We assemble farm equipment for a large machinery group that sells it under its own name and reopens our price every year. The group wants an electric crop-spraying drone with six rotors. Contractors will use it on terraces, wet fields and small plots where a tractor cannot go. It sells at a middle price: cost matters, but a season without breakdowns matters as much.

Two people bring the drone in a van, open it at the field's edge and fly load after load. Tank and battery are changed at every landing, with gloves on. The drone must follow the ground by itself. Crop chemicals, dust and sun reach every outside surface, and it is hosed down each evening.

It must take the battery pack that contractors already own: 51.8 V, 17.5 Ah, 6.3 kg, 84 × 224 × 208 mm, or 270 mm high with its handle. The pack slides down onto its own four-blade socket and has a catch notch in one end.

We are a moulding and light-metal firm. We have no staff for composite lay-up and no unscrewing moulds.

| Need | Target or limit |
|---|---|
| Yearly volume | 10,000 |
| Payload | 16 litres, 16 kg |
| Mass with pack, tank empty | 24.8 kg |
| Power in a laden hover | 4,600 W |
| Full thrust | 132 N per rotor |
| One drive dead, tank full | remaining lift exceeds weight |
| Spraying | 4 bar, at least 3 L/min |
| Swath from 2 m height | at least 4 m |
| Open, over the rotor discs | 2.8 m either way |
| Folded, with blades | 1,200 × 1,100 × 820 mm |
| Landing | twice take-off weight, level |
| Folding, tank and pack changes | by hand, no tools |
| Washing | hose, no water in the electronics |

---

**Lift and the ring of rotors**

At the brief's limits the drone takes off at 24.8 + 16 = 40.8 kg, or 400 N, which is 67 N per rotor. Large, slow rotors need the least power, so I use most of the 2.8 m allowance. Propellers of 838 mm stand on a ring with 29 to 37 mm between neighbouring discs. The discs then cover 2.50 m across and 2.21 m along. Smaller propellers would shorten the arms but raise the hover power, which is already tight. Neighbours turn opposite ways.

Each propeller sits directly on an outrunner with a 100 × 15 mm stator. A gearbox would allow a smaller motor, but it adds wear and a seal in a chemical mist. The blades should lift 70 N at 2,300 rpm and 138 N at 3,200 rpm, if the drive can hold that speed. A laden hover takes about 2.9 N m. Full thrust takes 2.9 × 132/70 = 5.5 N m.

**Where the tank goes**

The load shrinks by 16 kg in flight, so it must sit near the centre of lift. The tank's middle is 19 mm ahead of the rotors' mean position, and a full load tips the drone by only 16 × 9.81 × 0.019 = 3 N m. A tank slung underneath would need taller legs and would have to be changed by someone kneeling. Mine drops in from above, between two beams, and its shoulders rest on rubber pads. The pack drops in behind it, between flared guides, and a finger frees its latch.

This leaves a frame with a hole in the middle. A composite tray would be lightest, but we cannot lay one up. One casting round the tank would need a very large die. I use two aluminium die castings, nose and tail, joined by two extruded beams of 30 × 45 mm. Three rotors at full thrust bend the pair by 132 × (0.70 + 2 × 0.434) = 207 N m. That is a nominal stress under 30 MPa in each beam, even across a bolt hole. One chamber of the beam carries cables and the other takes the bolts.

**Six arms that fold by hand**

The side arms reach 664 mm from hinge to motor. Folded downward they would hit the ground, since their hinges are only 450 and 532 mm up. They fold flat instead, through 108°, the front pair backward and the rear pair forward. The rear hinges are 82 mm lower, so one 36 mm tube passes under the other and its hose. The rear arms fold first. The nose and tail arms are 412 mm long and can fold down, which leaves about 27 mm under the pod.

Full thrust puts 132 × 0.664 = 88 N m on the fold. A toggle latch would develop play, and play at the hinge is multiplied at the motor. I make the root's nose and the knuckle's tongue into one 4° cone, and a threaded sleeve wedges them together. Eight turns of 3 mm free it. The sleeve is moulded nylon, and its M44 thread is cut on a lathe because we have no unscrewing mould.

The tubes are bought carbon fibre, 36 × 33 mm. At the knuckle's mouth the stress is 132 × 552 / 1,346 = 54 MPa. Aluminium tubes of the same size would add about 0.45 kg over the six arms. Knuckles, roots, saddles and motor mounts are die cast and machined only where they fit something. The same root serves all six arms.

**Getting liquid to the tips**

Eight flat-fan tips of 0.45 L/min give 3.6 L/min. They hang in pairs on forks under the four side arms, so the outermost tips stand 1.7 m apart. One large pump would need valves to balance the arms. I use four small diaphragm pumps, one per fork, and a failure then costs a quarter of the spray. A stroke of 1 mm should deliver 0.35 mL at 4 bar, or 1.05 L/min at 3,000 rpm, against the 0.9 that two tips use. The pressure alone asks 0.4 × 580 × 0.5 = 116 N mm of the motor. The rubber's own stiffness brings the peak to an estimated 0.16 N m, and the motor gives 0.3 N m for short times.

The tank is blow-moulded HDPE with its handle and neck in one piece. Beads stiffen its large faces. A self-closing valve in its floor plugs into a dock, so a tank change needs no hose work.

**Standing, sensing and wiring**

The legs, skids and cross bars are sawn aluminium tubes, held in moulded nylon joints by through bolts. A bent leg can be replaced in the field, which a welded frame would not allow. At twice take-off weight a leg takes about 220 N. It leans 12.5°, so it bends by 47 N × 0.43 m = 20 N m, or 72 MPa in the plain tube, where 6061-T6 yields at 240 MPa or more. A bought scanning radar hangs under a tray that spans the cross bars, with a clear view of the ground.

Power wires run inside the arm tubes, with slack at the fold. Hoses are clipped outside, where a leak does no harm. Each arm has its own 40 A fuse. Two power boards feed the 12 V rail through two converters each, so losing one converter does not stop the flight controller. Foam gaskets seal the covers, and ears that land on metal bosses set their squeeze. Rubber bungs close the arm tubes and the front deck.

**Making, building and service**

At 10,000 a year, moulds and dies pay for the covers, nylon parts and castings. They ask for draft, even walls and cored bosses. Bungs, pads and flat seals are cut from sheet. Stators, magnet rings, bearings, sensors and valves are bought.

The landing gear is built first. Nose and tail modules are put together on the bench, set on the legs and joined by the beams. Then come the arms with their harnesses and hoses, the covers and propellers, and last the tank and pack. An arm comes off whole once the covers over its root and its plugs, four saddle screws, its plugs and, on a side arm, its hose are undone.

**Against the brief**

- Volume: the processes suit 10,000 a year. Price: not costed; parts, labour and tooling must be added up before release.
- Payload: met. 16 litres stand at about 635 mm, below the filler's lip at about 669 mm.
- Mass: missed. My estimate is 28.5 kg, to be weighed, against 24.8 kg. The cast frames are the price of avoiding lay-up.
- Hover power: missed at that mass. 4,600 × (44.5/40.8)^1.5 = 5,240 W. Both misses come from 3.7 kg too much, for which I know no cheap cure: the two cast frames together weigh less than that, so bought-in composite ones would not be enough. Will the group accept 28.5 kg and 5,240 W?
- Full thrust: missed as drawn. At 75 rpm/V, 5.5 N m needs about 43 A. The controllers' limit of 40 A stops thrust near 123 N. It must be raised to 45 A, which allows 132 × 45/43 = 138 N. Thrust, fuses and heat are to be tested.
- One drive dead: lift is met on paper. With the opposite rotor idling, even the 40 A limit leaves 4 × 123 = 492 N against 437 N. Control, above all in yaw, is to be tested.
- Spraying: 3.6 L/min at 4 bar on paper; the pumps are to be tested.
- Swath: to be tested in the rotors' wash.
- Open size: met, 2.50 × 2.21 m.
- Folded size: met, about 1,071 × 970 × 734 mm. The rear blades must park outward to clear the hoses above, which costs 300 mm of width.
- Landing: the plain leg tube holds on paper; bolted joints and castings are to be tested.
- Changes by hand: met without tools for folding, tank and pack; the pack latch's small tab and the tank latches still to come are to be tried with gloves.
- Washing: to be tested.
- Chemicals, dust and sun: not shown. Solvents in crop chemicals can crack the PC-ABS covers, so their grade or a coating has to be settled by soaking and weathering samples.
- Contractors' pack: bay, socket and latch are drawn to its sizes, with 0.3 mm a side in the guides; real packs have to be tried.
- Following the ground: the radar is there; its control has to be proved in flight.
- A season without breakdowns: not shown; folds, motors and pumps need endurance runs.

Three more weak spots remain. Nothing locks the tank in; its weight keeps it seated. A latch on each beam must hold it, even full and tipped over, and open to a gloved hand. The tank's sides have no ledge above the beams for a latch to catch, so the two have to be worked out together, clear of the filler cap and the folded arms. There is no isolator apart from the pack's own switch and pulling the pack. With blocked tips, only the diaphragm's give and the motor's current limit hold the pressure, at an estimated 10 bar. Each pump needs a relief valve back to its suction side, set above 4 bar and below what hoses and fittings bear. The way back has to be worked out, since neither the pump heads nor the manifold has a port for it.

The model that follows does not yet have the tank latches, the relief valves or the 45 A limit. The drone must not be released until all three are in.

design.py (build123d, millimetres) builds the pieces and their assembly, and ends with product, the parts list, where each made piece names the folder of its shop programs. Its other words: bodies: what moves as one, the first standing still; joins: how the copies of a body hold; joints: a tree, each at 0 in the pose drawn; stops: copies that meet at the end of a range; loops: pins that close a linkage; order: each copy with the way it comes from, and how far; show: about six seconds of the product at work; limbs: a latch, tab or flap that bends as part of its piece; carries: the load of its use; yearly: how many are made in a year; spec: the ratings, loads, sizes and flows of such a product; drives: what moves each axis; tools: tool points with their payload; balances: it walks, flies, swims or balances; harnesses: wires and cables with their ends, holds and runs, cut to length. Part 1 of 5:

FILE: design.py
"""Spraying hexacopter, 16 litres. The nose points to +X; rotors, arms and blades stand spread for flight."""

import math
from collections import defaultdict, namedtuple
from functools import cache

from build123d import *


DRAFT, RIB_DRAFT, WALL_DRAFT, DIE_DRAFT = 1.0, 0.6, 0.8, 2.0
UP, DOWN, FLIP = (0, 0, 1), (0, 0, -1), Rot(180, 0, 0)

# Arms. hinge: the point of the tube's axis abreast of the pin; yaw from +X; rise above level; roll turns the pin about the tube
Arm = namedtuple("Arm", "name hinge yaw rise roll saddle_roll length hand blade_angle")
LONG_ARM, SHORT_ARM, ARM_Z, ARM_RISE = 664, 412, 532, 3.5
FRONT_X, FRONT_Y, FRONT_YAW = 228, 208, 71.8
REAR_X, REAR_Y, REAR_Z, REAR_YAW, REAR_DROOP = -205, 216, 450, 110.3, 4
NOSE_X, TAIL_X = 288, -263
ARMS = [
    Arm("nose", (NOSE_X, 0, ARM_Z), 0, 0, -90, 0, SHORT_ARM, -1, 78),
    Arm("front left", (FRONT_X, FRONT_Y, ARM_Z), FRONT_YAW, ARM_RISE, 0, 0, LONG_ARM, 1, 70),
    Arm("rear left", (REAR_X, REAR_Y, REAR_Z), REAR_YAW, ARM_RISE, 180 + REAR_DROOP, 180 + REAR_DROOP, LONG_ARM, -1, 20),
    Arm("tail", (TAIL_X, 0, ARM_Z), 180, 0, -90, 0, SHORT_ARM, 1, 152),
    Arm("rear right", (REAR_X, -REAR_Y, REAR_Z), -REAR_YAW, ARM_RISE, -REAR_DROOP, 180 - REAR_DROOP, LONG_ARM, -1, 95),
    Arm("front right", (FRONT_X, -FRONT_Y, ARM_Z), -FRONT_YAW, ARM_RISE, 180, 0, LONG_ARM, 1, 60),
]
FRONT_ARMS, REAR_ARMS = [a for a in ARMS if a.hinge[0] > 0], [a for a in ARMS if a.hinge[0] < 0]
TUBE_D, TUBE_BORE = 36, 33

# Fold joint: X along the arm, Y to the side it folds to, Z along the pin
FOLD, PIN_Y, PIN_D, PIN_HEAD_H, PIN_GRIP, PIN_THREAD = 108, 24, 8, 11, 43, 13
SPIGOT_D, SPIGOT_END, SPIGOT_BORE, SPIGOT_END_BORE, KEY_X, KEY_D = 38, -70, 32, 29.5, -50, 6  # the wall is thickest where it bears on the cradle
BACK_X, CLEVIS_X, SHOULDER_X, JOINT_X = -21, -15.5, 20, 44
CLEVIS_R, CLEVIS_ROOM_R, EAR_R, EAR_T, SLOT_STOCK, SLOT_FROM, SLOT_CORNER = 25, 19.5, 13, 6, 1, 11, 6.5
CONE_D, CONE_ANGLE, NOSE_Y, TONGUE_Y = 44.8, 4, 9, 7  # the root's nose and the knuckle's tongue make up one cone
TONGUE_HALF, HUB_R, HEEL_R, HEEL_REACH = 16, 11.5, 5, 15.5
GUSSET_FROM, GUSSET_Y, GUSSET_R = 30, -9, 25  # the tongue's edges sweep into the collar
BUFFER = (12, 22, 2)
BUSH_D, BUSH_LENGTH, BUSH_FLANGE_D, BUSH_FLANGE = 12, 10, 16, 2
PIN_SEAT = TONGUE_HALF + BUSH_FLANGE
SLOT_HALF = PIN_SEAT + 0.1
EAR_OUT = SLOT_HALF + EAR_T
DISC_SPRING, DISC_CONE, DISCS = (8.2, 23, 0.9), 0.2, 2  # DIN 2093, nested, pressed 0.5 of their 0.7 to 1.8 kN: 3 to 5 N m of friction in the hinge
THREAD_D, THREAD_PITCH, THREAD_FROM, THREAD_TO, THREAD_RELIEF_D = 44, 3, 52, 104, 40
SOCKET_X, KNUCKLE_END, SOCKET_D = 52, 112, TUBE_D + 0.2
SLEEVE_D, SKIRT_D, SLEEVE_FROM, SLEEVE_END, SLEEVE_TRAVEL, SLEEVE_FLUTES = 50, 54.6, 23, 80, 24, 12
PIVOT_CAP_D, PIVOT_CAP_H = 30, 8
STOP_RING_D, STOP_RING_T, BRAKE_RING = 47, 3, (40, 2.62)
COLLAR_D, COLLAR_W, COLLAR_SQUEEZE, ROOT_BUNG_X, ROOT_BUNG_BORE = 44, 6, 0.5, -44, 31
SADDLE_FROM, SADDLE_TO, SADDLE_HALF, SADDLE_GAP, SADDLE_WALL = -69, -31, 32.5, 0.3, 3.5
SADDLE_EAR, SADDLE_EAR_W, SADDLE_BLEND = 14, 9.5, 8
SADDLE_SCREWS = [(x, y) for x in (-62, -38) for y in (-27.5, 27.5)]  # tightened to 2 N m

# Motor pod: origin where the motor's axis meets the tube's, X outward, Z up
POD_R, NECK_HALF, NECK_END, TUBE_END, POD_SPLIT = 58, 32, -196, -128, 0.25
POD_DECK, POD_TOP, POD_WALL, SEAT_UNDER, MOTOR_SEAT, SEAT_D, POD_NOSE = 19.8, 22, 2, 19, 23, 58, (61, 0)
POD_SCREWS = [(x, y) for x in (-186, -138) for y in (-26.5, 26.5)]
FORK_X, FORK_SEAT = -82, -24
FORK_SCREWS = [(FORK_X, y) for y in (-26.5, 26.5)]
BOWL_R, BOWL_Z, SHELL_WALL, SHELL_FLANGE, AERIAL_HOLE = 33, -44, 2.2, 4, 6.5
DRAIN_X, DRAIN_D = -23, 4  # at the bowl's low side
LAMP_AT, LAMP_TILT, LENS_D, LENS_HOLE = (40.5, 0, -26), 30, 26, 18
ESC_FROM, ESC_TO, LID_HALF, LID_TOP, FIN_TOP, LID_WALL, LID_FLANGE = -194, -62, 23, 41, 45, 1.6, 2.4
FOAM, GASKET, WINDOW_FOAM, PEG_X = 2, 1.3, 5, -186  # a lid's foam is free 2 and seated 1.3
LID_SCREWS = [(x, y) for x in (-168, -104) for y in (-27, 27)]
ESC_X, ESC_Z, ESC_SIZE, ESC_HOLES = -128, 25.5, (118, 38), [(-25, 0), (53, 0)]  # the inner screw draws the transistors onto their pad
ESC_RESTS, ESC_REST_D = [(-53, y) for y in (-6, 6)], 4.5  # under the capacitors
ESC_WINDOW, PAD_X, PAD_SIZE, PEDESTAL_Z = (-116, -84, 15), -165, (40, 34, 2), 38.8  # a pad lies on the capacitors
BRIDGE_X, BRIDGE_PAD, BRIDGE_SEAT = -137, (22, 34, 2), ESC_Z - 1.5  # and one under the transistors
PHASE_X, PHASE_HOLE, ESC_SUPPLY_X, ESC_SIGNALS_X, ESC_PHASES_X = -39, 16, -109, -99, -89

# Motor: origin on its seat. Stator 100 x 15, 36 slots, 42 magnets; bearings 6901
SHAFT_D, BEARING_D, BEARING_W, PILOT_D, PILOT_H = 12, 24, 6, 30, 3
STATOR_D, STATOR_BORE, STATOR_Z, STACK, SLOTS, POLES = 100, 56, 7, 15, 36, 42
HUB_TOP = STATOR_Z + STACK
BELL_D, FLUX_BORE, FLUX_FROM, FLUX_TO, BELL_TOP = 108, 105, 4, 27, 30
MOTOR_SCREWS = [(x, y) for x in (-15, 15) for y in (-15, 15)]
SHAFT_HEAD_D, SHAFT_HEAD_H, SHIM, CLIP_GROOVE_D, CLIP_W, SHAFT_END = 16, 2, 0.5, 9, 1.1, -7

# Propeller: origin on top of the bell. Blade rows: distance from the pivot, leading edge, trailing edge, thickness, pitch angle
PROP_D, BLADE_PIVOT, BLADE_FOLD, EYE_R, EYE_H, WASHER_T = 838, 35, 90, 13, 7.2, 1
SPACER_D, SPACER_H, CAMBER, WAVE_WASHER = 10, 10, 0.055, (10.5, 20, 0.4)
CLAMP_FOOT, CLAMP_BOSS, STOP_R, STOP_Y, PLATE_T, PLATE_R = 4, 9, 3.5, 17, 3.04, 12
CLAMP_SCREWS = [(x, y) for x in (-7, 7) for y in (-17, 17)]
BLADE_Z = CLAMP_BOSS + WASHER_T + EYE_H / 2
BLADE_ROWS = [(7, 10, -10, 5.6, 0), (16, 12, -12, 5.6, 0), (28, 13, -14, 5.3, 3), (44, 17, -25, 4.8, 12), (62, 21, -39, 4.4, 17), (82, 24, -48, 4.3, 17),
              (110, 25, -49, 4.3, 14), (170, 24, -45, 4, 11), (240, 22, -38, 3.4, 9), (310, 19, -29, 2.8, 7), (355, 15, -22, 2.4, 6), (PROP_D / 2 - BLADE_PIVOT, 11, -19, 2, 6)]

# Nozzle fork, in the pod's frame
FORK_HALF, FORK_FLANGE, FORK_RIM, NOZZLE_EYE_D, NOZZLE_HOLE, NOZZLE_EYE_H = 9, 3.6, 3.4, 21, 14, 20
NOZZLES = [(2, -245), (-290, -228)]
VALVE_AT, VALVE_Y = (-85, -196), 18
HOSE_D, HOSE_Z, HOSE_CLIPS, CLIP_WIDTH, CLIP_WALL, CLIP_GRIP = 8, -27, (150, 420), 10, 1.6, 0.6

# Centre frame
DECK_Z, DECK_TOP, DECK_T, WALL, RIB, BELLY_Z = 491.5, 495, 2, 3, 3, 448.5
FLOOR = DECK_Z + DECK_T  # the deck's top between its pads
BEAM_IN, BEAM_OUT, BEAM_H, BEAM_REAR, BEAM_FRONT, BOLT_Y = 144, 174, 45, -178, 152, 167.5
BEAM_TOP, SIDE_Y, TONGUE_X = DECK_TOP + BEAM_H, BEAM_OUT + 3.8, 46
NOSE_WALL, TAIL_WALL = 112, -160
FRONT_PLAN = [(NOSE_WALL, SIDE_Y), (152, SIDE_Y), (185, 198), (261.7, 173), (248, 128), (248, 84), (265.5, 66.2)]
REAR_PLAN = [(TAIL_WALL, SIDE_Y), (-214, SIDE_Y), (-226, 120), (-228, 80), (-240.5, 40)]
BELLY_PLAN = [(TAIL_WALL, 142), (-136.5, 156), (-156.3, 210), (-238, 179.8), (-233, 135)]
SPINE_Y, RIB_TOP, SPAR, CRADLE_D, CRADLE_TAP = 55, 526, 3.6, 11.4, 14
WEDGE_FILLS = [[(155, 176.6), (163.8, 177.6), (162, 182.6)], [(246.4, 83), (246.4, 76.2), (252.4, 78.4)]]  # where a rib runs into a wall at a sharp angle
LUG_OFFSET, LUG_HALF, LUG_D, LUG_TAP = 3.9, 5.2, 7.6, 10
COVER_WALL, COVER_EAR, FRONT_COVER_TOP, REAR_COVER_TOP, BELLY_BOTTOM = 2.4, 3, 596, 565, 410
GNSS_AT, GNSS_Z, GNSS_D, GNSS_H = [(202, -166), (202, 166)], 611, 34, 72

# Boards and units in the frame
BOARD_T, POST_H = 1.6, 7
POWER_SIZE, POWER_HOLES = (52, 104), [(x, y) for x in (-21.5, 21.5) for y in (-47.5, 47.5)]
SPRAY_SIZE, SPRAY_HOLES = (58, 74), [(x, y) for x in (-24.5, 24.5) for y in (-32.5, 32.5)]
FLIGHT_SIZE, FLIGHT_HOLES = (40, 104), [(x, y) for x in (-15.5, 15.5) for y in (-47.5, 47.5)]
POWER_INLET, POWER_ARM_X, POWER_ARM_YS, POWER_CAN_STEP, POWER_FUSE_STEP = (0, -45), 13, (-27, -1, 25), 9, -9
POWER_COMMAND, POWER_LINK, POWER_PUMPS, POWER_SPRAY, POWER_RADAR = (0, 47.5), (-14, 39), (-16, 31), (-19, 23), (-5, 22)
PUMP_PLUG_X, PUMP_PLUG_YS, SENSOR_PLUG_YS, SPRAY_INLET = 20, (-21, -7, 7, 21), (-30, 30), (-10, -30)
FRONT_POWER = Pos(146, 0, DECK_TOP + POST_H)
REAR_POWER = Pos(-194, 0, DECK_Z - POST_H) * Rot(0, 180, 0)
SPRAY_BOARD = Pos(147, 95, DECK_TOP + POST_H)
DAMPER_D, DAMPER_H, DAMPER_STUD = 9, 7, 6
CASE_TOP = DECK_Z - DAMPER_H
FLIGHT_BOARD = Pos(223, 0, CASE_TOP - COVER_WALL - POST_H) * Rot(0, 180, 0)
RADIO, RADIO_SIZE, RADIO_HOLES = Pos(139, -97, DECK_TOP + POST_H), (46, 56, 12), [(0, -33), (0, 33)]
CASE_LEADS, CASE_WINDOW, CASE_LEAD_DS, BUNG_SHEET, CHIMNEY_TOP = [(221, -72), (221, 72)], 11, (3.2, 4.2), 3, 517
CASE_WINDOWS = [(x - CASE_WINDOW, x + CASE_WINDOW, y - CASE_WINDOW, y + CASE_WINDOW) for x, y in CASE_LEADS]
LEAD_WINDOW, LEAD_X, PUMP_LEAD_YS, SENSOR_LEAD_YS, PUMP_LEAD_D, SENSOR_LEAD_D = (187, 199, 59, 131), 193, (75, 88, 101, 114), (65, 125), 3.8, 2.5
REAR_WINDOWS = [(-192, -168, 58, 86), (-210, -181, -62, -38), (-208, -190, 100, 120)]
CASE_PLAN, CASE_RIM, CASE_BOTTOM, CAMERA_Z = [(198, 100, 8), (270, 100, 16), (270, 50, 12), (249, 30, 10)], 421, 397, 451
VENT_D, CASE_VENT, BELLY_VENTS = 6, (230, 60), [(-192, y) for y in (-100, 100)]
CASE_SCREWS = [(x, y) for x in (208, 238) for y in (-90, 90)]
CASE_LID_SCREWS = [(x, y) for x in (212, 248) for y in (-105, 105)]
CAMERA, LAMPS, BARREL_D = Pos(249, 0, CAMERA_Z), [Pos(270, y, CAMERA_Z) for y in (-70, 70)], 20
RIM_Z = ARM_Z - 0.5
SEAM_FOAM, SEAM_GAP, SEAM_WIDTH = 3.1, 2.3, 4.2  # a cover's gasket: free, seated and across
WALL_TOP, WALL_BOTTOM = RIM_Z - SEAM_GAP, BELLY_Z + SEAM_GAP

# Battery and its bay
BATTERY_X, BATTERY_SIZE, BATTERY_Z, HANDLE_X, HANDLE_TOP = -112, (84, 224, 208), 362, 16, 632
BAY_WALL, BAY_PLAY = 2.5, 0.6
BAY_SCREWS = [(BATTERY_X + x, y) for x in (-30, 30) for y in (-131, 131)]
PLUG_AT, PLUG_HALF, PLUG_HOLES = (-161, -76), 23, [(-12, -41), (-12, 41)]
GUIDE_PLAY, GUIDE_FLARE, GUIDE_WALL, GUIDE_FOOT, GUIDE_FROM, GUIDE_NECK, GUIDE_TOP = 0.3, 2.7, 2.4, 3.5, 101, 536, 556
LATCH_HALF, LATCH_HOOK, LATCH_Z, LATCH_TOP, LATCH_OPEN = 11, 3, 552, 580, 4  # a finger on the tab frees the pack
LATCH_ROWS = [(FLOOR, 1.5, 4.4), (LATCH_Z, 0.9, 3.5), (LATCH_TOP, 1.2, 3.2)]  # the leaf: height, inner and outer face from the pack

# Tank: half of its outline across the aircraft (y, z), and its filler on the left shoulder
TANK_X, TANK_HALF, TANK_WALL, TANK_EDGE, TANK_BOTTOM, TANK_SHOULDER, TANK_TOP = 23, 81, 2.3, 12, 254, BEAM_TOP + 5, 728
SHOULDER_SLOPE, TANK_SIDE, SHOULDER_Z, TANK_WAIST, TANK_PLAY = 42, 195, 630, 126, 4
TANK_OUTLINE = [(45, TANK_BOTTOM, 30), (TANK_WAIST, TANK_BOTTOM + 6, 14), (TANK_WAIST, 474, 20), (BEAM_IN - TANK_PLAY, 504, 20), (BEAM_IN - TANK_PLAY, TANK_SHOULDER, 3),
                (TANK_SIDE, TANK_SHOULDER, 18), (TANK_SIDE, SHOULDER_Z, 24), (TANK_SIDE - (TANK_TOP - SHOULDER_Z) / math.tan(math.radians(SHOULDER_SLOPE)), TANK_TOP, 30)]
FILLER = Pos(0, TANK_SIDE, SHOULDER_Z) * Rot(-SHOULDER_SLOPE, 0, 0) * Pos(0, -72, 0)
FILLER_D, FILLER_H, FILLER_PITCH, CAP_D, STRAINER_DEPTH, OUTLET_D = 100, 24, 8, 112, 64, 22  # container thread 100 x 8
MOUTH_D, NECK_FILLET, NECK_FLASH = 80, 3, 0.1  # the blow pin sizes the mouth
RIDGE_DEPTH, RIDGE_BASE, RIDGE_CREST, RIDGE_FROM, RIDGE_START, RIDGE_HALF_TURNS, RIDGE_PLAY = 2.2, 3.2, 1.4, 8.5, 90, 3, 0.4
GRIP_YS, GRIP_HALF, GRIP_FLOOR, GRIP_BAR, GRIP_BLEND = (-50, 38), 17, 672, 704, 4  # the hand's room under the handle
BEADS, BEAD_DEPTH, BEAD_HALF, BEAD_BLEND = [(310, 102), (370, 102), (430, 102), (556, 116), (616, 158)], 11, 16, 7  # height and half length of the faces' stiffeners
TICKS = [TANK_BOTTOM + 2 + 54 * k for k in range(1, 4)]  # every 2 litres
PAD_SIZE_TANK = (64, 26, TANK_SHOULDER - BEAM_TOP)

# Pumps: origin on the motor's axis, X along the stroke
PUMP_X, PUMP_Z, PUMP_YS, SHEET = 136, 384, (-81, -27, 27, 81), 2.28
PUMP_HALF, PUMP_BORE, PUMP_TOP, ECCENTRICITY, PORT_Z, PORT_D = 21, 36, 21.5, 0.5, 9, 10  # 0.58 mL a stroke, 0.35 at 4 bar with 0.16 N m at the peak
DIAPHRAGM, DIAPHRAGM_SEATED, PUMP_SHAFT_D, PUMP_BEARING, PUMP_PILOT_D, PUMP_VENT = 3, 2.5, 6, (10, 22, 6), 24.5, (0, 12)  # bearing 6900
PLUNGER_RINGS, DIAPHRAGM_WASHER_D = (12, 7.5), 20  # rings back the diaphragm against the pressure, and the washer against the suction
TAIL_BEARING, TAIL_BEARING_Z, SHELF_TOP, SHELF_HALF = (6, 13, 5), -11.5, -5, 9  # bearing 686 at the shaft's end
PUMP_SCREWS = [(y, z) for y in (-16.5, 16.5) for z in (-16.5, 16.5)]
PUMP_MOTOR_SCREWS = [(-14, 12), (14, -12)]
BRACKET_HALF, BRACKET_BOTTOM, BRACKET_LIP, BRACKET_SCREWS = 116, 356, 142, [(132, y) for y in (-108, -36, 36, 108)]
MANIFOLD_X, STEM_DEPTH, COLLET_ROOM = 67, 18, 2.5
METER_TOP, METER_BOTTOM, METER_SCREWS, METER_TONGUE = -27, -89, [(-17, y) for y in (-11, 11)], 18  # from the manifold's axis

# Landing gear
LEG_D, SKID_D, BAR_D, TUBE_WALL, TEE_WALL = 19.05, 22.225, 15.875, 1.2, 3.4
LEG_TOP, LEG_FOOT, BAR_Z, SKID_HALF, SKID_X = (82, BOLT_Y, DECK_Z), (147, 250, 16), 195, 292, -8
SOCKET_BOLTS, SOCKET_FLANGE, SOCKET_LENGTH, SOCKET_CROSS = (-25, 25), 4.4, 56, 40
TEE_HALF, TEE_BRANCH, TEE_CROSS, TEE_GAP, FOOT_D, FOOT_LENGTH = 20, 46, 33, 0.25, 32, 46
FRAME_BOLTS = [-131, 148]
RADAR_D, RADAR_BOTTOM, RADAR_HOLES = 128, 55, [(x, y) for x in (-46, 46) for y in (-24, 24)]
TRAY_HALF, TRAY_WIDTH, TRAY_LIP, TRAY_BOLT_Y, DOCK_HOLES, LEVEL_AT = 136, 40, 14, 22, [(-6, -22), (-6, 22)], (84, -20)
TRAY_Z = BAR_Z + BAR_D / 2

# What holds cables and hoses
LEG_CLIP_DOWN, LEG_CLIP_D, LEG_CLIP_EYE, LEG_CLIP_WIDTH = 22, 26.6, -19.6, 13
BUNG_X, BUNG_T, ARM_BUNDLE_D = TUBE_END - 24, 4, 9.4
MOUNT_H, HOSE_MOUNT, FRONT_MOUNT = 4, (200, 170), (-116, 518)
BEAM_BUNG_XS, BEAM_BUNG_HOLES, RADAR_LEAD_D = (-162, 132), [(8, 11), (-10, 3.8)], 3.8  # holes: height and bore


# Sketches and features that many pieces share
def tan(degrees):
    return math.tan(math.radians(degrees))


def box_plan(x0, x1, y0, y1):
    return [(x0, y0), (x1, y0), (x1, y1), (x0, y1)]


def both_sides(half):
    """A plan from its left half."""
    return [*half, *((p[0], -p[1], *p[2:]) for p in reversed(half))]


def outline(points, r=0.0, inset=0.0, z=0.0):
    """A face from corners (x, y) or (x, y, radius), moved in by inset."""
    corners = [Vector(p[0], p[1], z) for p in points]
    turn = math.copysign(1, sum(a.X * b.Y - b.X * a.Y for a, b in zip(corners, corners[1:] + corners[:1])))
    bends = []
    for k, p in enumerate(corners):
        into, away = (p - corners[k - 1]).normalized(), (corners[(k + 1) % len(corners)] - p).normalized()
        sweep = math.atan2(into.cross(away).Z, into.dot(away))
        p += Vector(-(into + away).Y, (into + away).X) * (turn * inset / (1 + into.dot(away)))
        radius = points[k][2] if len(points[k]) > 2 else r
        radius = radius and max(radius - inset * turn * math.copysign(1, sweep), 0.3)
        reach = radius * math.tan(abs(sweep) / 2)
        bends.append((p - into * reach, p + (away - into).normalized() * (radius / math.cos(sweep / 2) - radius), p + away * reach) if radius else (p, None, p))
    edges = []
    for (start, middle, end), following in zip(bends, bends[1:] + bends[:1]):
        if middle is not None:
            edges.append(Edge.make_three_point_arc(start, middle, end))
        if (following[0] - end).length > 1e-5:
            edges.append(Edge.make_line(end, following[0]))
    return Face(Wire(edges))


def tiers(levels, r=0.0, inset=0.0):
    """A solid through levels (z, plan) or (z, plan, inset)."""
    body = Solid.make_loft([outline(level[1], r, inset + sum(level[2:]), level[0]).outer_wire() for level in levels], ruled=True)
    flat = lambda face: face.geom_type == GeomType.BSPLINE and face.is_planar
    return Solid(Shell([Face(Wire.make_polygon([e @ 0 for e in face.outer_wire().order_edges()])) if flat(face) else face for face in body.faces()]))


def prism(plan, z0, z1, r=0.0, draft=DRAFT, inset=0.0):
    """A plan carried from z0 to z1, narrowing by its draft."""
    if not draft:
        return Solid.extrude(outline(plan, r, inset, z0), (0, 0, z1 - z0))
    return tiers([(z0, plan), (z1, plan, abs(z1 - z0) * tan(draft))], r, inset)


def pad(plan, z0, z1, r=0.0, draft=DRAFT, inset=0.0, on=Plane.XY, mode=Mode.ADD):
    add(on * prism(plan, z0, z1, r, draft, inset), mode=mode)


def pocket(plan, z0, z1, r=0.0, draft=DRAFT, inset=0.0, on=Plane.XY):
    pad(plan, z0, z1, r, draft, inset, on, Mode.SUBTRACT)


def double_pad(plan, half, r=0.0, draft=DRAFT, on=Plane.XY, mode=Mode.ADD, inset=0.0):
    """A pad to both sides of the parting plane."""
    add(on * tiers([(-half, plan, half * tan(draft)), (0, plan), (half, plan, half * tan(draft))], r, inset), mode=mode)


def rod(a, b, d, d_end=None):
    a, b = Vector(a), Vector(b)
    axis, length = Plane(a, z_dir=b - a), (b - a).length
    return Solid.make_cylinder(d / 2, length, axis) if d_end in (None, d) else Solid.make_cone(d / 2, d_end / 2, length, axis)


def bosses(spots, d, z0, z1, draft=DRAFT, on=Plane.XY, mode=Mode.ADD):
    add([on * rod((x, y, z0), (x, y, z1), d, d - 2 * abs(z1 - z0) * tan(draft)) for x, y in spots], mode=mode)


def holes(spots, d, z0, z1, draft=0.0, on=Plane.XY):
    bosses(spots, d, z0, z1, draft, on, Mode.SUBTRACT)


def strip(a, b, width):
    """The plan of a rib from a to b."""
    side = Vector(a[1] - b[1], b[0] - a[0]).normalized() * (width / 2)
    return [(p[0] + s * side.X, p[1] + s * side.Y) for p, s in ((a, -1), (b, -1), (b, 1), (a, 1))]


def ribs(lines, width, z0, z1, draft=RIB_DRAFT):
    add([prism(strip(a, b, width), z0, z1, draft=draft) for a, b in lines])


def spin(profile, axis=Axis.Z, mode=Mode.ADD):
    """A profile of (radius, position along the axis) or (radius, position, corner radius), revolved."""
    plane = Plane.XZ if axis == Axis.Z else Plane(origin=(0, 0, 0), x_dir=(0, 1, 0), z_dir=(0, 0, -1))
    revolve(plane * outline(profile), axis, mode=mode)


def flutes(radius, count, d, z0, z1, on=Plane.XY):
    """Finger grooves that open toward z1."""
    spots = [(radius * math.cos(2 * math.pi * k / count), radius * math.sin(2 * math.pi * k / count)) for k in range(count)]
    add([on * rod((x, y, z0), (x, y, z1), d, d + 4 * abs(z1 - z0) * tan(DRAFT)) for x, y in spots], mode=Mode.SUBTRACT)


Bore = namedtuple("Bore", "at along d depth")


def drill(bores):
    """Holes that are cut after moulding, casting or sawing, each with the drill's point."""
    cutters = []
    for b in bores:
        body = Plane.XZ * outline([(0, -2), (b.d / 2, -2), (b.d / 2, b.depth), (0, b.depth + b.d / 2 / tan(59))])
        cutters.append(Plane(b.at, z_dir=b.along) * Solid.revolve(body, 360, Axis.Z))
    add(cutters, mode=Mode.SUBTRACT)


def point(frame, x, y=0.0, z=0.0):
    return tuple((frame * Pos(x, y, z)).position)


def way(frame, x, y=0.0, z=0.0):
    return tuple(((frame * Pos(x, y, z)).position - frame.position).normalized())


def spots_on(frame, spots):
    return [point(frame, x, y)[:2] for x, y in spots]


def boom_frame(arm):
    return Pos(arm.hinge) * Rot(0, 0, arm.yaw) * Rot(0, -arm.rise, 0)


def hinge_frame(arm):
    return boom_frame(arm) * Rot(arm.roll, 0, 0)


def saddle_frame(arm):
    return boom_frame(arm) * Rot(arm.saddle_roll, 0, 0)


def pod_frame(arm):
    return boom_frame(arm) * Pos(arm.length, 0, 0)


def hangs(arm):
    """Whether the arm's root is clamped under the deck."""
    return arm.hinge[2] < DECK_Z


def hexagon(across_flats):
    r = across_flats / math.sqrt(3)
    return [(r * math.cos(k * math.pi / 3), r * math.sin(k * math.pi / 3)) for k in range(6)]


# Fold joint
def cone_r(x):
    return CONE_D / 2 + (JOINT_X - x) * tan(CONE_ANGLE)


ROOT_BORES = [Bore((KEY_X, 0, s * SPIGOT_D / 2), (0, 0, -s), KEY_D + 0.1, 6) for s in (-1, 1)] + [Bore((KEY_X, -SPIGOT_D / 2, 0), (0, 1, 0), KEY_D + 0.1, 6)]
ROOT_STOCK, EAR_TIP = 0.4, PIN_Y + EAR_R


def root_casting(stock=ROOT_STOCK):
    gap = SLOT_HALF - SLOT_STOCK
    with BuildPart() as root:
        pad(both_sides([(-CLEVIS_R, CLEVIS_R, CLEVIS_R), (EAR_TIP, CLEVIS_R, 0)]), BACK_X, SHOULDER_X, draft=WALL_DRAFT, on=Plane.YZ)
        pocket([(SHOULDER_X, NOSE_Y + 2), (EAR_R, 20), (EAR_R, EAR_TIP, EAR_R), (-2, EAR_TIP), (-2, EAR_TIP + 8), (JOINT_X, EAR_TIP + 8), (JOINT_X, NOSE_Y + 2)], -30, 30, draft=0)
        add(rod((SHOULDER_X, 0, 0), (JOINT_X, 0, 0), 2 * cone_r(SHOULDER_X), CONE_D) & Plane.YZ * prism(box_plan(-30, NOSE_Y, -30, 30), SHOULDER_X, JOINT_X, draft=DIE_DRAFT))
        holes([(0, 0)], 2 * CLEVIS_ROOM_R, CLEVIS_X, JOINT_X + 1, -WALL_DRAFT, Plane.YZ)
        pocket(box_plan(0, EAR_TIP + 8, -gap, gap), CLEVIS_X, JOINT_X + 1, draft=-DRAFT, on=Plane.YZ)
        add(rod((SPIGOT_END, 0, 0), (BACK_X, 0, 0), SPIGOT_D + stock, SPIGOT_D + 4.5 * stock))
        add(rod((SPIGOT_END, 0, 0), (CLEVIS_X, 0, 0), SPIGOT_END_BORE, SPIGOT_BORE), mode=Mode.SUBTRACT)
    return root.part


@cache
def make_arm_root():
    across = Plane((0, 0, 0), (1, 0, 0), (0, 1, 0))
    with BuildPart() as root:
        add(root_casting(0))
        spin([(SPIGOT_D / 2 - 0.8, SPIGOT_END), (SPIGOT_D / 2, SPIGOT_END), (SPIGOT_D / 2, SPIGOT_END + 0.8)], Axis.X, Mode.SUBTRACT)
        pocket(box_plan(CLEVIS_X, JOINT_X, -SLOT_HALF, SLOT_HALF), SLOT_FROM, EAR_TIP + 1, SLOT_CORNER, 0, on=across)
        for side in (-1, 1):
            pocket(box_plan(BACK_X - 1, JOINT_X, side * EAR_OUT, side * 30), SLOT_FROM, EAR_TIP + 1, draft=0, on=across)
        holes([(0, PIN_Y)], BUSH_D, -30, 30)
        drill(ROOT_BORES)
    return root.part


def heel_swing(buffer):
    """Where the knuckle's heel points when it meets the back of the clevis."""
    return 180 - math.degrees(math.acos((-CLEVIS_X - buffer - HEEL_R) / HEEL_REACH))


HEEL_ANGLE = heel_swing(0) - FOLD
DROP = round(heel_swing(BUFFER[2]) - HEEL_ANGLE, 1)


@cache
def make_fold_buffer():
    """Nose and tail arm stop against it, a little past plumb."""
    length, width, height = BUFFER
    with BuildPart() as buffer:
        pad(box_plan(-length, 0, -width / 2, width / 2), 0, height, 2, 0)
    return buffer.part


KNUCKLE_PROFILE = [(THREAD_D / 2, THREAD_FROM - 5), (THREAD_RELIEF_D / 2, THREAD_FROM - 5), (THREAD_RELIEF_D / 2, THREAD_FROM), (THREAD_D / 2, THREAD_FROM), (THREAD_D / 2, THREAD_TO - 2),
                   (THREAD_RELIEF_D / 2, THREAD_TO), (THREAD_RELIEF_D / 2, KNUCKLE_END), (SOCKET_D / 2 + 0.6, KNUCKLE_END), (SOCKET_D / 2, KNUCKLE_END - 0.6), (SOCKET_D / 2, SOCKET_X)]
KNUCKLE_CAST = [(THREAD_D / 2, THREAD_FROM - 5), (THREAD_D / 2 + 0.3, THREAD_FROM - 3), (THREAD_D / 2 + 0.3, THREAD_TO - 1.8), (THREAD_RELIEF_D / 2 + 0.3, THREAD_TO + 0.4), (THREAD_RELIEF_D / 2 + 0.3, KNUCKLE_END + 0.4),
                (SOCKET_D / 2 - 0.2, KNUCKLE_END + 0.4), (SOCKET_D / 2 - 1.1, SOCKET_X + 0.4)]
TROUGH, TROUGH_YS = [(0, 13), (7.5, 13), (12.8, 18, 5), (13.5, SOCKET_X + 1), (0, SOCKET_X + 1)], (0, 2.8)  # the wires' way
CREST_Y, NECK_CORES = 22.8, [(11.5, 19), (11, 28)]


def trough():
    """Oval: it leaves the tongue's edges thick and its crown thin."""
    round_way = Solid.revolve(Plane((0, 0, 0), (0, 1, 0), DOWN) * outline(TROUGH), 360, Axis.X)
    return [Pos(0, y, 0) * round_way for y in TROUGH_YS]


def knuckle_body(profile, hole_d, hole_draft):
    heel = (HEEL_REACH * math.cos(math.radians(HEEL_ANGLE)), PIN_Y + HEEL_REACH * math.sin(math.radians(HEEL_ANGLE)))
    web = [(0, PIN_Y - HUB_R + 0.3, 0), (SHOULDER_X - 4, TONGUE_Y, 12), (GUSSET_FROM, TONGUE_Y, GUSSET_R), (JOINT_X + 4, GUSSET_Y, 0), (JOINT_X + 4, CREST_Y, 0),
           (SHOULDER_X, CREST_Y, 4), (EAR_R, PIN_Y + 4, 0), (0, PIN_Y + 4, 0)]
    with BuildPart() as knuckle:
        double_pad(web, TONGUE_HALF, draft=1.5)
        spin([(0, -1), (36, -1), (36, 8), (cone_r(SHOULDER_X), SHOULDER_X), (CONE_D / 2, JOINT_X), (THREAD_D / 2 - 0.5, JOINT_X + 2), (0, JOINT_X + 2)], Axis.X, Mode.INTERSECT)
        add(Solid.revolve(Plane((0, 0, 0), (0, 1, 0), DOWN) * outline([(0, JOINT_X), (THREAD_D / 2, JOINT_X), *profile, (0, profile[-1][1])]), 360, Axis.X)
            & tiers([(-30, box_plan(JOINT_X, 140, -40, 40), 0.5), (0, box_plan(JOINT_X, 140, -40, 40)), (30, box_plan(JOINT_X, 140, -40, 40), 0.5)]))
        double_pad(strip((0, PIN_Y), heel, 2 * HEEL_R - 0.4), TONGUE_HALF, draft=1.5)
        for side in (-1, 1):
            bosses([(0, PIN_Y)], 2 * HUB_R, 0, side * TONGUE_HALF, 1.5)
            bosses([heel], 2 * HEEL_R, 0, side * TONGUE_HALF, 1.5)
        add(trough(), mode=Mode.SUBTRACT)
        for side in (-1, 1):
            holes([(0, PIN_Y)], hole_d, 0, side * TONGUE_HALF, hole_draft)
            holes(NECK_CORES, 5, side * TONGUE_HALF, side * 1.5, DIE_DRAFT)
    return knuckle.part


@cache
def make_knuckle():
    return knuckle_body(KNUCKLE_PROFILE, BUSH_D, 0)


def sleeve_body(bore):
    waist = JOINT_X + 1
    with BuildPart() as sleeve:
        spin([(cone_r(SLEEVE_FROM) + 0.6, SLEEVE_FROM), (SKIRT_D / 2, SLEEVE_FROM), (SKIRT_D / 2 - 0.1, SLEEVE_FROM + 6), (SLEEVE_D / 2 + 1.3, waist), (SLEEVE_D / 2 + 0.3, THREAD_FROM), (SLEEVE_D / 2 - 0.1, SLEEVE_END - 2), (SLEEVE_D / 2 - 1.2, SLEEVE_END), *bore,
              (THREAD_D / 2 + 0.2, THREAD_FROM), (cone_r(waist), waist), (cone_r(SLEEVE_FROM + 0.8), SLEEVE_FROM + 0.8)], Axis.X)
        flutes(SLEEVE_D / 2 + 3.2, SLEEVE_FLUTES, 7, waist - 5, SLEEVE_END + 1, Plane.YZ)
    return sleeve.part


@cache
def make_sleeve():
    """Its skirt seats on the cone, 3 short of the root's shoulder, and wedges nose and tongue together. The thread is cut, for want of an unscrewing core"""
    return sleeve_body([(THREAD_D / 2, SLEEVE_END), (THREAD_D / 2, THREAD_FROM)])


@cache
def make_sleeve_stop():
    with BuildPart() as ring:
        spin(box_plan(THREAD_RELIEF_D / 2 - 0.5, STOP_RING_D / 2, 0, STOP_RING_T))
    return ring.part


PIN_HEAD_R = BUSH_D / 2 - 0.03
PIN_PROFILE = [(0, PIN_HEAD_H), (PIN_HEAD_R - 0.5, PIN_HEAD_H), (PIN_HEAD_R, PIN_HEAD_H - 0.5), (PIN_HEAD_R, 0), (PIN_D / 2 - 0.03, 0), (PIN_D / 2 - 0.03, -PIN_GRIP),
               (PIN_D / 2, -PIN_GRIP), (PIN_D / 2, 0.8 - PIN_GRIP - PIN_THREAD), (PIN_D / 2 - 0.8, -PIN_GRIP - PIN_THREAD), (0, -PIN_GRIP - PIN_THREAD)]


@cache
def make_hinge_pin():
    """Its head runs in one ear and draws the knuckle against the other."""
    with BuildPart() as pin:
        spin(PIN_PROFILE)
        extrude(Plane.XY.offset(PIN_HEAD_H) * outline(hexagon(5)), amount=-4, mode=Mode.SUBTRACT)
    return pin.part


@cache
def make_bush(length, flange):
    bore, outside = PIN_D / 2 + 0.01, BUSH_D / 2 + 0.02
    with BuildPart() as bush:
        spin([(bore, 0), (outside, 0), (outside, 0.5 - length), (outside - 0.4, -length), (bore, -length)])
        if flange:
            spin(box_plan(bore, BUSH_FLANGE_D / 2, 0, flange))
    return bush.part


@cache
def make_disc_spring():
    bore, outside, thick = DISC_SPRING
    with BuildPart() as disc:
        spin([(bore / 2, DISC_CONE), (outside / 2, 0), (outside / 2, thick), (bore / 2, thick + DISC_CONE)])
    return disc.part


@cache
def make_pivot_cap():
    r, grip, head = PIVOT_CAP_D / 2, PIN_HEAD_R - 0.3, PIN_SEAT + PIN_HEAD_H - EAR_OUT
    with BuildPart() as cap:
        spin([(0, PIVOT_CAP_H), (r - 0.6, PIVOT_CAP_H - 0.8, 3), (r, 0.6), (r - 1.6, 0.6), (r - 2.1, PIVOT_CAP_H - 2.4, 1.4), (grip + 1.5, PIVOT_CAP_H - 2.1), (grip + 1.3, 0.5), (grip + 0.4, 0.5), (grip, 1), (grip, head),
              (grip - 0.8, head), (grip - 0.9, PIVOT_CAP_H - 2), (0, PIVOT_CAP_H - 1.7)])
    return cap.part


@cache
def make_root_collar():
    """Seals an arm's root in the wall of its bay."""
    with BuildPart() as collar:
        spin(box_plan(SPIGOT_D / 2 - 0.2, COLLAR_D / 2, 0, COLLAR_W))
    return collar.part


@cache
def make_saddle():
    """Tall ears lead the screws' pull into the crown."""
    top = SADDLE_GAP + SADDLE_EAR
    with BuildPart() as saddle:
        add(rod((SADDLE_FROM - 1, 0, 0), (SADDLE_TO + 1, 0, 0), SPIGOT_D + 2 * SADDLE_WALL))
        for x, _ in SADDLE_SCREWS[::2]:
            pad(box_plan(x - SADDLE_EAR_W / 2, x + SADDLE_EAR_W / 2, -SADDLE_HALF, SADDLE_HALF), top, 0, 3, -DIE_DRAFT)
        fillet(saddle.edges().filter_by(Axis.X).filter_by_position(Axis.Z, top - 0.1, top + 0.1).filter_by_position(Axis.Y, -SPIGOT_D / 2, SPIGOT_D / 2), SADDLE_BLEND)
        pad(box_plan(SADDLE_FROM, SADDLE_TO, -SADDLE_HALF - 2, SADDLE_HALF + 2), SADDLE_GAP, 25, draft=DIE_DRAFT, mode=Mode.INTERSECT)
        add(rod((SADDLE_FROM - 1, 0, 0), (SADDLE_TO + 1, 0, 0), SPIGOT_D), mode=Mode.SUBTRACT)
        bosses([(KEY_X, 0)], KEY_D, SPIGOT_D / 2 + 1, SPIGOT_D / 2 - 2.8, DIE_DRAFT)
        holes(SADDLE_SCREWS, 5.5, top, 0, -2.5)
    return saddle.part


@cache
def make_arm_tube(arm_length):
    with BuildPart() as tube:
        spin(box_plan(TUBE_BORE / 2, TUBE_D / 2, SOCKET_X, arm_length + TUBE_END), Axis.X)
        holes([(arm_length + PEG_X, 0)], KEY_D + 0.1, 0, TUBE_D)
    return tube.part


@cache
def make_hose_clip():
    with BuildPart() as clip:
        for side in (-1, 1):
            bosses([(0, 0)], TUBE_D - CLIP_GRIP + 2 * CLIP_WALL, 0, side * CLIP_WIDTH / 2)
            bosses([(0, HOSE_Z)], HOSE_D + 2 * CLIP_WALL, 0, side * CLIP_WIDTH / 2)
        double_pad(box_plan(-1.2, 1.2, HOSE_Z, -TUBE_D / 2), CLIP_WIDTH / 2)
        for side in (-1, 1):
            holes([(0, 0)], TUBE_D - CLIP_GRIP, 0, side * CLIP_WIDTH / 2, -RIB_DRAFT)
            holes([(0, HOSE_Z)], HOSE_D, 0, side * CLIP_WIDTH / 2, -RIB_DRAFT)
        double_pad([(-15, 8), (15, 8), (18, 24), (-18, 24)], CLIP_WIDTH, draft=-DRAFT, mode=Mode.SUBTRACT)
    return clip.part


@cache
def make_cable_bung(bore):
    """Keeps spray out of the tube and out of the root, and grips the arm's wires. It is slit to go over them, so that the plugs pass; the slit is left out"""
    with BuildPart() as bung:
        spin(box_plan(ARM_BUNDLE_D / 2, bore / 2 + 0.4, 0, BUNG_T))
    return bung.part


# Motor pod
def pod_plan():
    corner = POD_R * tan(22.5)
    return both_sides([(NECK_END, NECK_HALF, 5), (NECK_HALF - POD_R - corner, NECK_HALF, 20), (-corner, POD_R, POD_R - 1), (corner, POD_R, POD_R - 1), (POD_R, corner, POD_R - 1)])


MOUNT_TAPS = [Bore((x, y, POD_SPLIT), (0, 0, 1), 4, 15) for x, y in POD_SCREWS + FORK_SCREWS]
LID_TAPS = [Bore((x, y, POD_TOP), (0, 0, -1), 3, 10) for x, y in LID_SCREWS]
BOARD_TAPS = [Bore((ESC_X + x, y, ESC_Z), (0, 0, -1), 3, 7) for x, y in ESC_HOLES]


def mount_body(stock):
    with BuildPart() as mount:
        pad(pod_plan(), POD_TOP, POD_SPLIT, draft=1.5)
        bosses([POD_NOSE], 12, POD_TOP, POD_SPLIT, 1.5)
        pocket(pod_plan(), POD_DECK, 0, draft=-1.5, inset=POD_WALL + 0.5)
        bosses([(0, 0)], SEAT_D - 6, POD_DECK, SEAT_UNDER, 10)
        bosses([POD_NOSE], 10, POD_DECK, POD_SPLIT, 1.5)
        for x, y in POD_SCREWS + FORK_SCREWS:
            pad([(x - 4.6, 0.83 * y, 4), (x + 4.6, 0.83 * y, 4), (x + 4.6, 1.17 * y, 0), (x - 4.6, 1.17 * y, 0)], POD_DECK, POD_SPLIT, draft=1.5)
        bosses(LID_SCREWS, 7.6, POD_DECK, 9, DIE_DRAFT)
        bosses([(ESC_X + x, y) for x, y in ESC_HOLES], 7.6, POD_DECK, 15, DIE_DRAFT)
        inside = NECK_HALF - 1.3
        ribs([((x, -inside), (x, inside)) for x in (POD_SCREWS[0][0], -154, POD_SCREWS[2][0])], 3.4, POD_DECK, POD_SPLIT, 1.5)
        ribs([((-124, s * 19), (-22.5, s * 19)) for s in (-1, 1)] + [((x, -52), (x, 52)) for x in (-23, 23)], 2.6, POD_DECK, 8, DIE_DRAFT)
        add(rod((NECK_END - 1, 0, 0), (TUBE_END, 0, 0), TUBE_D), mode=Mode.SUBTRACT)
        bosses([(PEG_X, 0)], KEY_D, POD_DECK, TUBE_BORE / 2 - 0.5, DIE_DRAFT)
        bosses([(0, 0)], SEAT_D, POD_TOP, MOTOR_SEAT + stock, 0)
        spin([(POD_R - 1.2, POD_TOP - 1), (POD_R - 1.5, POD_TOP + 4), (POD_R - 2.9, POD_TOP + 4), (POD_R - 3.3, POD_TOP - 1)])
        bosses([(ESC_X + x, y) for x, y in ESC_HOLES], 7.5, POD_TOP, ESC_Z, DIE_DRAFT)
        bosses([(ESC_X + x, y) for x, y in ESC_RESTS], ESC_REST_D, POD_TOP, ESC_Z, DIE_DRAFT)
        pad(box_plan(BRIDGE_X - BRIDGE_PAD[0] / 2, BRIDGE_X + BRIDGE_PAD[0] / 2, -BRIDGE_PAD[1] / 2, BRIDGE_PAD[1] / 2), BRIDGE_SEAT, POD_TOP, 1, -DIE_DRAFT)
        pocket(window_plan(), POD_TOP, POD_DECK, 4, -3)
        holes([(PHASE_X, 0)], PHASE_HOLE, POD_TOP, POD_DECK, -3)
        holes([(0, 0)], PILOT_D - 2 * stock, SEAT_UNDER, MOTOR_SEAT + 1, 3 * bool(stock))
        holes([POD_NOSE], 4, POD_TOP, 0, -1)
    return mount.part


@cache
def make_motor_mount():
    with BuildPart() as mount:
        add(mount_body(0))
        holes(MOTOR_SCREWS, 4.5, SEAT_UNDER, MOTOR_SEAT)
        drill(MOUNT_TAPS + LID_TAPS + BOARD_TAPS[1:])
        holes([BOARD_TAPS[0].at[:2]], 3, TUBE_BORE / 2, ESC_Z)
    return mount.part


LAMP = Pos(LAMP_AT) * Rot(0, 90 + LAMP_TILT, 0)
LAMP_BORE = [Bore(LAMP_AT, way(LAMP, 0, 0, -1), LENS_HOLE, 5)]


def bowl(inset):
    """The pod's belly, with a flat for the lamp."""
    top = inset - 1
    with BuildPart() as belly:
        spin([(0, top), (POD_R - 1.6 - inset, top), (POD_R - 1.8 - inset, -SHELL_FLANGE - 2 + inset / 4), (BOWL_R - inset * 0.57, BOWL_Z + inset, 10 - inset), (0, BOWL_Z + inset)])
        add(LAMP * prism(box_plan(-40, 40, -40, 40), -inset, 20, draft=0), mode=Mode.SUBTRACT)
    return belly.part


def shell_moulding():
    with BuildPart() as shell:
        add(rod((NECK_END - 1, 0, 0), (-20, 0, 0), TUBE_D + 2 * SHELL_WALL + 1))
        pad(pod_plan(), -POD_SPLIT, -30, inset=0.6, mode=Mode.INTERSECT)
        pad(pod_plan(), -POD_SPLIT, -POD_SPLIT - SHELL_FLANGE, inset=0.6)
        add(bowl(0))
        bosses(FORK_SCREWS, 10.4, -POD_SPLIT - 1, FORK_SEAT)
        ribs([((FORK_X, s * 10), (FORK_X, s * 23)) for s in (-1, 1)], 2.4, -POD_SPLIT - 1, FORK_SEAT + 1)
        ribs([((FORK_X - 13, y), (FORK_X + 13, y)) for _, y in FORK_SCREWS], 2.6, -POD_SPLIT - 1, FORK_SEAT)
        bosses([POD_NOSE], 10, -POD_SPLIT, -15)
        ribs([((POD_NOSE[0] - 11, 0), (POD_NOSE[0] - 3, 0))], 2.4, -POD_SPLIT - 1, -14)
        add([bowl(SHELL_WALL), rod((NECK_END - 2, 0, 0), (-20, 0, 0), TUBE_D)], mode=Mode.SUBTRACT)
        holes(POD_SCREWS + FORK_SCREWS, 4.4, 0, FORK_SEAT, -RIB_DRAFT)
        holes([POD_NOSE], 3, 0, -12.5, RIB_DRAFT)
        holes([(0, 0)], AERIAL_HOLE, BOWL_Z, BOWL_Z + 4)
        holes([(DRAIN_X, 0)], DRAIN_D, BOWL_Z, BOWL_Z + 4, DRAFT)
    return shell.part


@cache
def make_pod_shell():
    with BuildPart() as shell:
        add(shell_moulding())
        drill(LAMP_BORE)
    return shell.part


@cache
def make_lens():
    r, plug = LENS_D / 2, LENS_HOLE / 2 - 0.05
    with BuildPart() as lens:
        spin([(0, 6.5), (r - 4, 5.5, 6), (r, 1.2), (r, 0), (plug, 0), (plug - 0.05, -3), (plug - 1.8, -3), (plug - 2, 3.4), (4.2, 3.6), (4, -4), (2.64, -4), (2.55, 3.8), (0, 4.6)])
    return lens.part


def lid_plan():
    return box_plan(ESC_FROM + 2, ESC_TO - 2, -LID_HALF, LID_HALF)


def flange_plan():
    return box_plan(ESC_FROM, ESC_TO, -NECK_HALF + 0.2, NECK_HALF - 0.2)


LID_Z = POD_TOP + GASKET


@cache
def make_esc_lid():
    with BuildPart() as lid:
        pad(flange_plan(), LID_Z, LID_Z + LID_FLANGE, 6, DIE_DRAFT)
        add(tiers([(LID_Z + 1, lid_plan()), (LID_TOP - 3, lid_plan(), 0.5), (LID_TOP, lid_plan(), 2)], 5))
        pocket(lid_plan(), LID_Z, LID_TOP - LID_WALL - 0.4, 5, 2.5, inset=LID_WALL)
        pad(box_plan(PAD_X - PAD_SIZE[0] / 2 - 1, PAD_X + PAD_SIZE[0] / 2 + 1, -PAD_SIZE[1] / 2 - 0.6, PAD_SIZE[1] / 2 + 0.6), LID_TOP - LID_WALL, PEDESTAL_Z, 2, 3)
        ribs([((ESC_FROM + 7, y), (ESC_TO - 7, y)) for y in range(-18, 19, 6)], 2.2, LID_TOP - 0.5, FIN_TOP, 2.5)
        bosses(LID_SCREWS, 6, LID_Z, POD_TOP, 3)
        holes(LID_SCREWS, 3.4, POD_TOP, LID_Z + LID_FLANGE, -2)
    return lid.part


@cache
def make_esc_gasket():
    with BuildPart() as gasket:
        pad(lid_plan(), 0, FOAM, 5, 0, inset=-1)
        pocket(lid_plan(), 0, FOAM, 5, 0, inset=LID_WALL + 0.6)
    return gasket.part


def window_plan():
    return box_plan(ESC_WINDOW[0], ESC_WINDOW[1], -ESC_WINDOW[2], ESC_WINDOW[2])


@cache
def make_window_seal():
    """Between deck and board, round the window that the leads pass."""
    with BuildPart() as seal:
        pad(window_plan(), 0, WINDOW_FOAM, 4, 0, inset=-WINDOW_FOAM - 0.1)
        pocket(window_plan(), 0, WINDOW_FOAM, 4, 0)
    return seal.part


# Motor
RING_SEAT_R = BEARING_D / 2 - 0.004  # N7

BASE_PROFILE = [(BEARING_D / 2 + 0.3, -PILOT_H), (PILOT_D / 2 - 0.5, -PILOT_H), (PILOT_D / 2 - 0.02, 0.48 - PILOT_H), (PILOT_D / 2 - 0.02, 0), (STATOR_BORE / 2 + 2, 0), (STATOR_BORE / 2 + 1.8, STATOR_Z),
                (STATOR_BORE / 2 - 0.02, STATOR_Z), (STATOR_BORE / 2 - 0.02, HUB_TOP - 0.5), (STATOR_BORE / 2 - 0.52, HUB_TOP), (STATOR_BORE / 2 - 2, HUB_TOP), (STATOR_BORE / 2 - 2.7, STATOR_Z - 0.5, 1),
                (BEARING_D / 2 + 3.6, STATOR_Z - 0.5, 1), (BEARING_D / 2 + 2.9, HUB_TOP), (BEARING_D / 2 + 0.3, HUB_TOP), (RING_SEAT_R, HUB_TOP - 0.3), (RING_SEAT_R, HUB_TOP - BEARING_W), (BEARING_D / 2 - 1.2, HUB_TOP - BEARING_W),
                (BEARING_D / 2 - 1.2, BEARING_W - PILOT_H), (RING_SEAT_R, BEARING_W - PILOT_H), (RING_SEAT_R, 0.3 - PILOT_H)]


@cache
def make_motor_base():
    with BuildPart() as base:
        spin(BASE_PROFILE)
        holes(MOTOR_SCREWS, 4, 0, STATOR_Z)
    return base.part


BELL_PROFILE = [(SHAFT_D / 2, HUB_TOP), (7.7, HUB_TOP), (7.7, HUB_TOP + 1.2), (24, HUB_TOP + 1.2), (27, BELL_TOP - 2.2, 3), (FLUX_BORE / 2 - 2.6, FLUX_TO, 1), (FLUX_BORE / 2 - 2.2, FLUX_TO - 3), (FLUX_BORE / 2 - 0.5, FLUX_TO - 3),
                (FLUX_BORE / 2 - 0.03, FLUX_TO - 2.53), (FLUX_BORE / 2 - 0.03, FLUX_TO), (BELL_D / 2, FLUX_TO), (BELL_D / 2 - 0.1, BELL_TOP - 0.8, 1.5), (27, BELL_TOP), (SHAFT_D / 2 + 0.5, BELL_TOP), (SHAFT_D / 2, BELL_TOP - 0.5)]


@cache
def make_bell():
    with BuildPart() as bell:
        spin(BELL_PROFILE)
        holes(CLAMP_SCREWS, 4, HUB_TOP, BELL_TOP)
    return bell.part


GROOVE_Z = -PILOT_H - SHIM
SHAFT_SEAT_D, SHAFT_PRESS_D = SHAFT_D + 0.006, SHAFT_D + 0.045  # k5 in the bearings, x6 in the bell


@cache
def make_motor_shaft():
    r, press = SHAFT_SEAT_D / 2, SHAFT_PRESS_D / 2
    with BuildPart() as shaft:
        spin([(0, SHAFT_END), (r - 0.5, SHAFT_END), (r, SHAFT_END + 0.5), (r, GROOVE_Z - CLIP_W - 0.05), (CLIP_GROOVE_D / 2, GROOVE_Z - CLIP_W - 0.05), (CLIP_GROOVE_D / 2, GROOVE_Z), (r, GROOVE_Z), (r, HUB_TOP), (press, HUB_TOP + 0.5),
              (press, BELL_TOP), (SHAFT_HEAD_D / 2 - 0.02, BELL_TOP), (SHAFT_HEAD_D / 2 - 0.02, BELL_TOP + SHAFT_HEAD_H - 0.4), (SHAFT_HEAD_D / 2 - 0.42, BELL_TOP + SHAFT_HEAD_H), (0, BELL_TOP + SHAFT_HEAD_H)])
    return shaft.part


@cache
def make_stator():
    with BuildPart() as stator:
        spin(box_plan(STATOR_BORE / 2, STATOR_D / 2, STATOR_Z, HUB_TOP))
        with Locations((0, 0, STATOR_Z + STACK / 2)), PolarLocations(STATOR_D / 2 - 6, SLOTS, 180 / SLOTS):
            Box(20, 1.4, STACK, mode=Mode.SUBTRACT)
        with Locations((0, 0, STATOR_Z + STACK / 2)), PolarLocations(-PHASE_X + 2, SLOTS):
            Box(12, 4.6, STACK + 6)
    return stator.part


@cache
def make_magnet_ring():
    with BuildPart() as ring:
        spin(box_plan(FLUX_BORE / 2, BELL_D / 2, FLUX_FROM, FLUX_TO))
        with Locations((0, 0, STATOR_Z + STACK / 2)), PolarLocations(STATOR_D / 2 + 1.75, POLES):
            Box(2.5, 6, STACK)
    return ring.part


# Propeller
def slot_plan(half, r):
    return [(x, y, r) for x, y in box_plan(-half - r, half + r, -r, r)]


PIVOTS = [(-BLADE_PIVOT, 0), (BLADE_PIVOT, 0)]
STOP_X = BLADE_PIVOT - 12 - STOP_R


def clamp_body(pivot_hole, draft):
    with BuildPart() as clamp:
        pad(slot_plan(BLADE_PIVOT, 11), 0, CLAMP_FOOT, draft=DIE_DRAFT)
        pad(box_plan(-STOP_X - 5, STOP_X + 5, -STOP_Y - 5, STOP_Y + 5), 0, CLAMP_FOOT, 5, DIE_DRAFT)
        bosses(PIVOTS, 18, CLAMP_FOOT, CLAMP_BOSS, DIE_DRAFT)
        bosses([(x, y) for x in (-STOP_X, STOP_X) for y in (-STOP_Y, STOP_Y)], 2 * STOP_R + 0.6, CLAMP_FOOT, BLADE_Z + 2, DIE_DRAFT)
        holes([(0, 0)], SHAFT_HEAD_D + 0.15, 0, CLAMP_FOOT, -3)
        holes(CLAMP_SCREWS, 4.5, 0, CLAMP_FOOT, -3)
        holes(PIVOTS, pivot_hole, 0, CLAMP_BOSS, draft)
    return clamp.part


@cache
def make_blade_clamp():
    return clamp_body(6, 0)


@cache
def make_top_plate():
    with BuildPart() as plate:
        with BuildSketch():
            SlotCenterToCenter(2 * BLADE_PIVOT, 2 * PLATE_R)
            with Locations(PIVOTS):
                Circle(3.1, mode=Mode.SUBTRACT)
        extrude(amount=PLATE_T)
    return plate.part


def fullness(thick):
    """Near the eye a blade's section fills out to an oval."""
    return max(0.0, (thick - 4.3) / 1.3)


def mean_line(x, lead, trail, thick, pitch):
    """Leading edge, crest and trailing edge of a cambered section, sheared to its pitch."""
    crest, lift = lead + (trail - lead) * (0.35 + 0.15 * fullness(thick)), CAMBER * (lead - trail) * (1 - fullness(thick))
    return [Vector(x, y, z + y * tan(pitch)) for y, z in ((lead, 0), (crest, lift), (trail, 0))]


def aerofoil(x, lead, trail, thick, pitch):
    """A round nose and a thin tail on the mean line."""
    front, crest, back = mean_line(x, lead, trail, thick, pitch)
    nose, tail = thick * (0.25 + 0.15 * fullness(thick)), 0.45 + (0.4 * thick - 0.45) * fullness(thick)
    up, ahead, astern = Vector(0, 0, 1), *((b - a) / (b - a).Y for a, b in ((crest, front), (back, crest)))
    corners = [front + (up - ahead) * nose, back + (up + astern) * tail, back + (astern - up) * tail, front - (up + ahead) * nose]
    middles = [crest + up * (thick / 2), back, crest - up * (thick / 2), front]
    return Wire([Edge.make_spline([a, m, b], parameters=[0, 0.5, 1]) if k % 2 else Edge.make_spline([a, m, b]) for k, (a, m, b) in enumerate(zip(corners, middles, corners[1:] + corners[:1]))])


@cache
def make_blade(hand=1):
    """hand 1 turns anticlockwise seen from above. A rotor lifts 70 N at 2300 rpm and 138 N at 3200 rpm."""
    bore = SPACER_D / 2 + 0.125
    with BuildPart() as blade:
        add(Solid.make_loft([aerofoil(*row) for row in BLADE_ROWS]))
        spin([(bore, -EYE_H / 2), (EYE_R - 0.06, -EYE_H / 2), (EYE_R, 0), (EYE_R - 0.06, EYE_H / 2), (bore, EYE_H / 2)])
        for side in (-1, 1):
            spin([(7.8, side * EYE_H / 2), (10.2, side * EYE_H / 2), (10, side * 1.8), (8, side * 1.8)], mode=Mode.SUBTRACT)
        if hand < 0:
            mirror(about=Plane.XZ, mode=Mode.REPLACE)
    return blade.part


# Nozzle fork
def fork_plan():
    (x_out, z_out), (x_in, z_in) = NOZZLES
    return [(FORK_X - 13, FORK_SEAT - 0.2, 0), (FORK_X - 12, -120, 200), (FORK_X - 17, -205, 14), (x_in + 30, z_in + 2, 60), (x_in + 8, z_in - 2, 0), (x_in + 8, z_in - 18, 0), (x_in + 32, z_in - 14, 40),
            (FORK_X, -226, 70), (x_out - 8, z_out - 18, 0), (x_out - 8, z_out - 1, 0), (FORK_X + 12, -210, 12), (FORK_X + 11, -120, 200), (FORK_X + 13, FORK_SEAT - 0.2, 0)]


FORK_BORES = [Bore((x, y, FORK_SEAT), (0, 0, -1), 4.5, FORK_FLANGE + 1) for x, y in FORK_SCREWS]
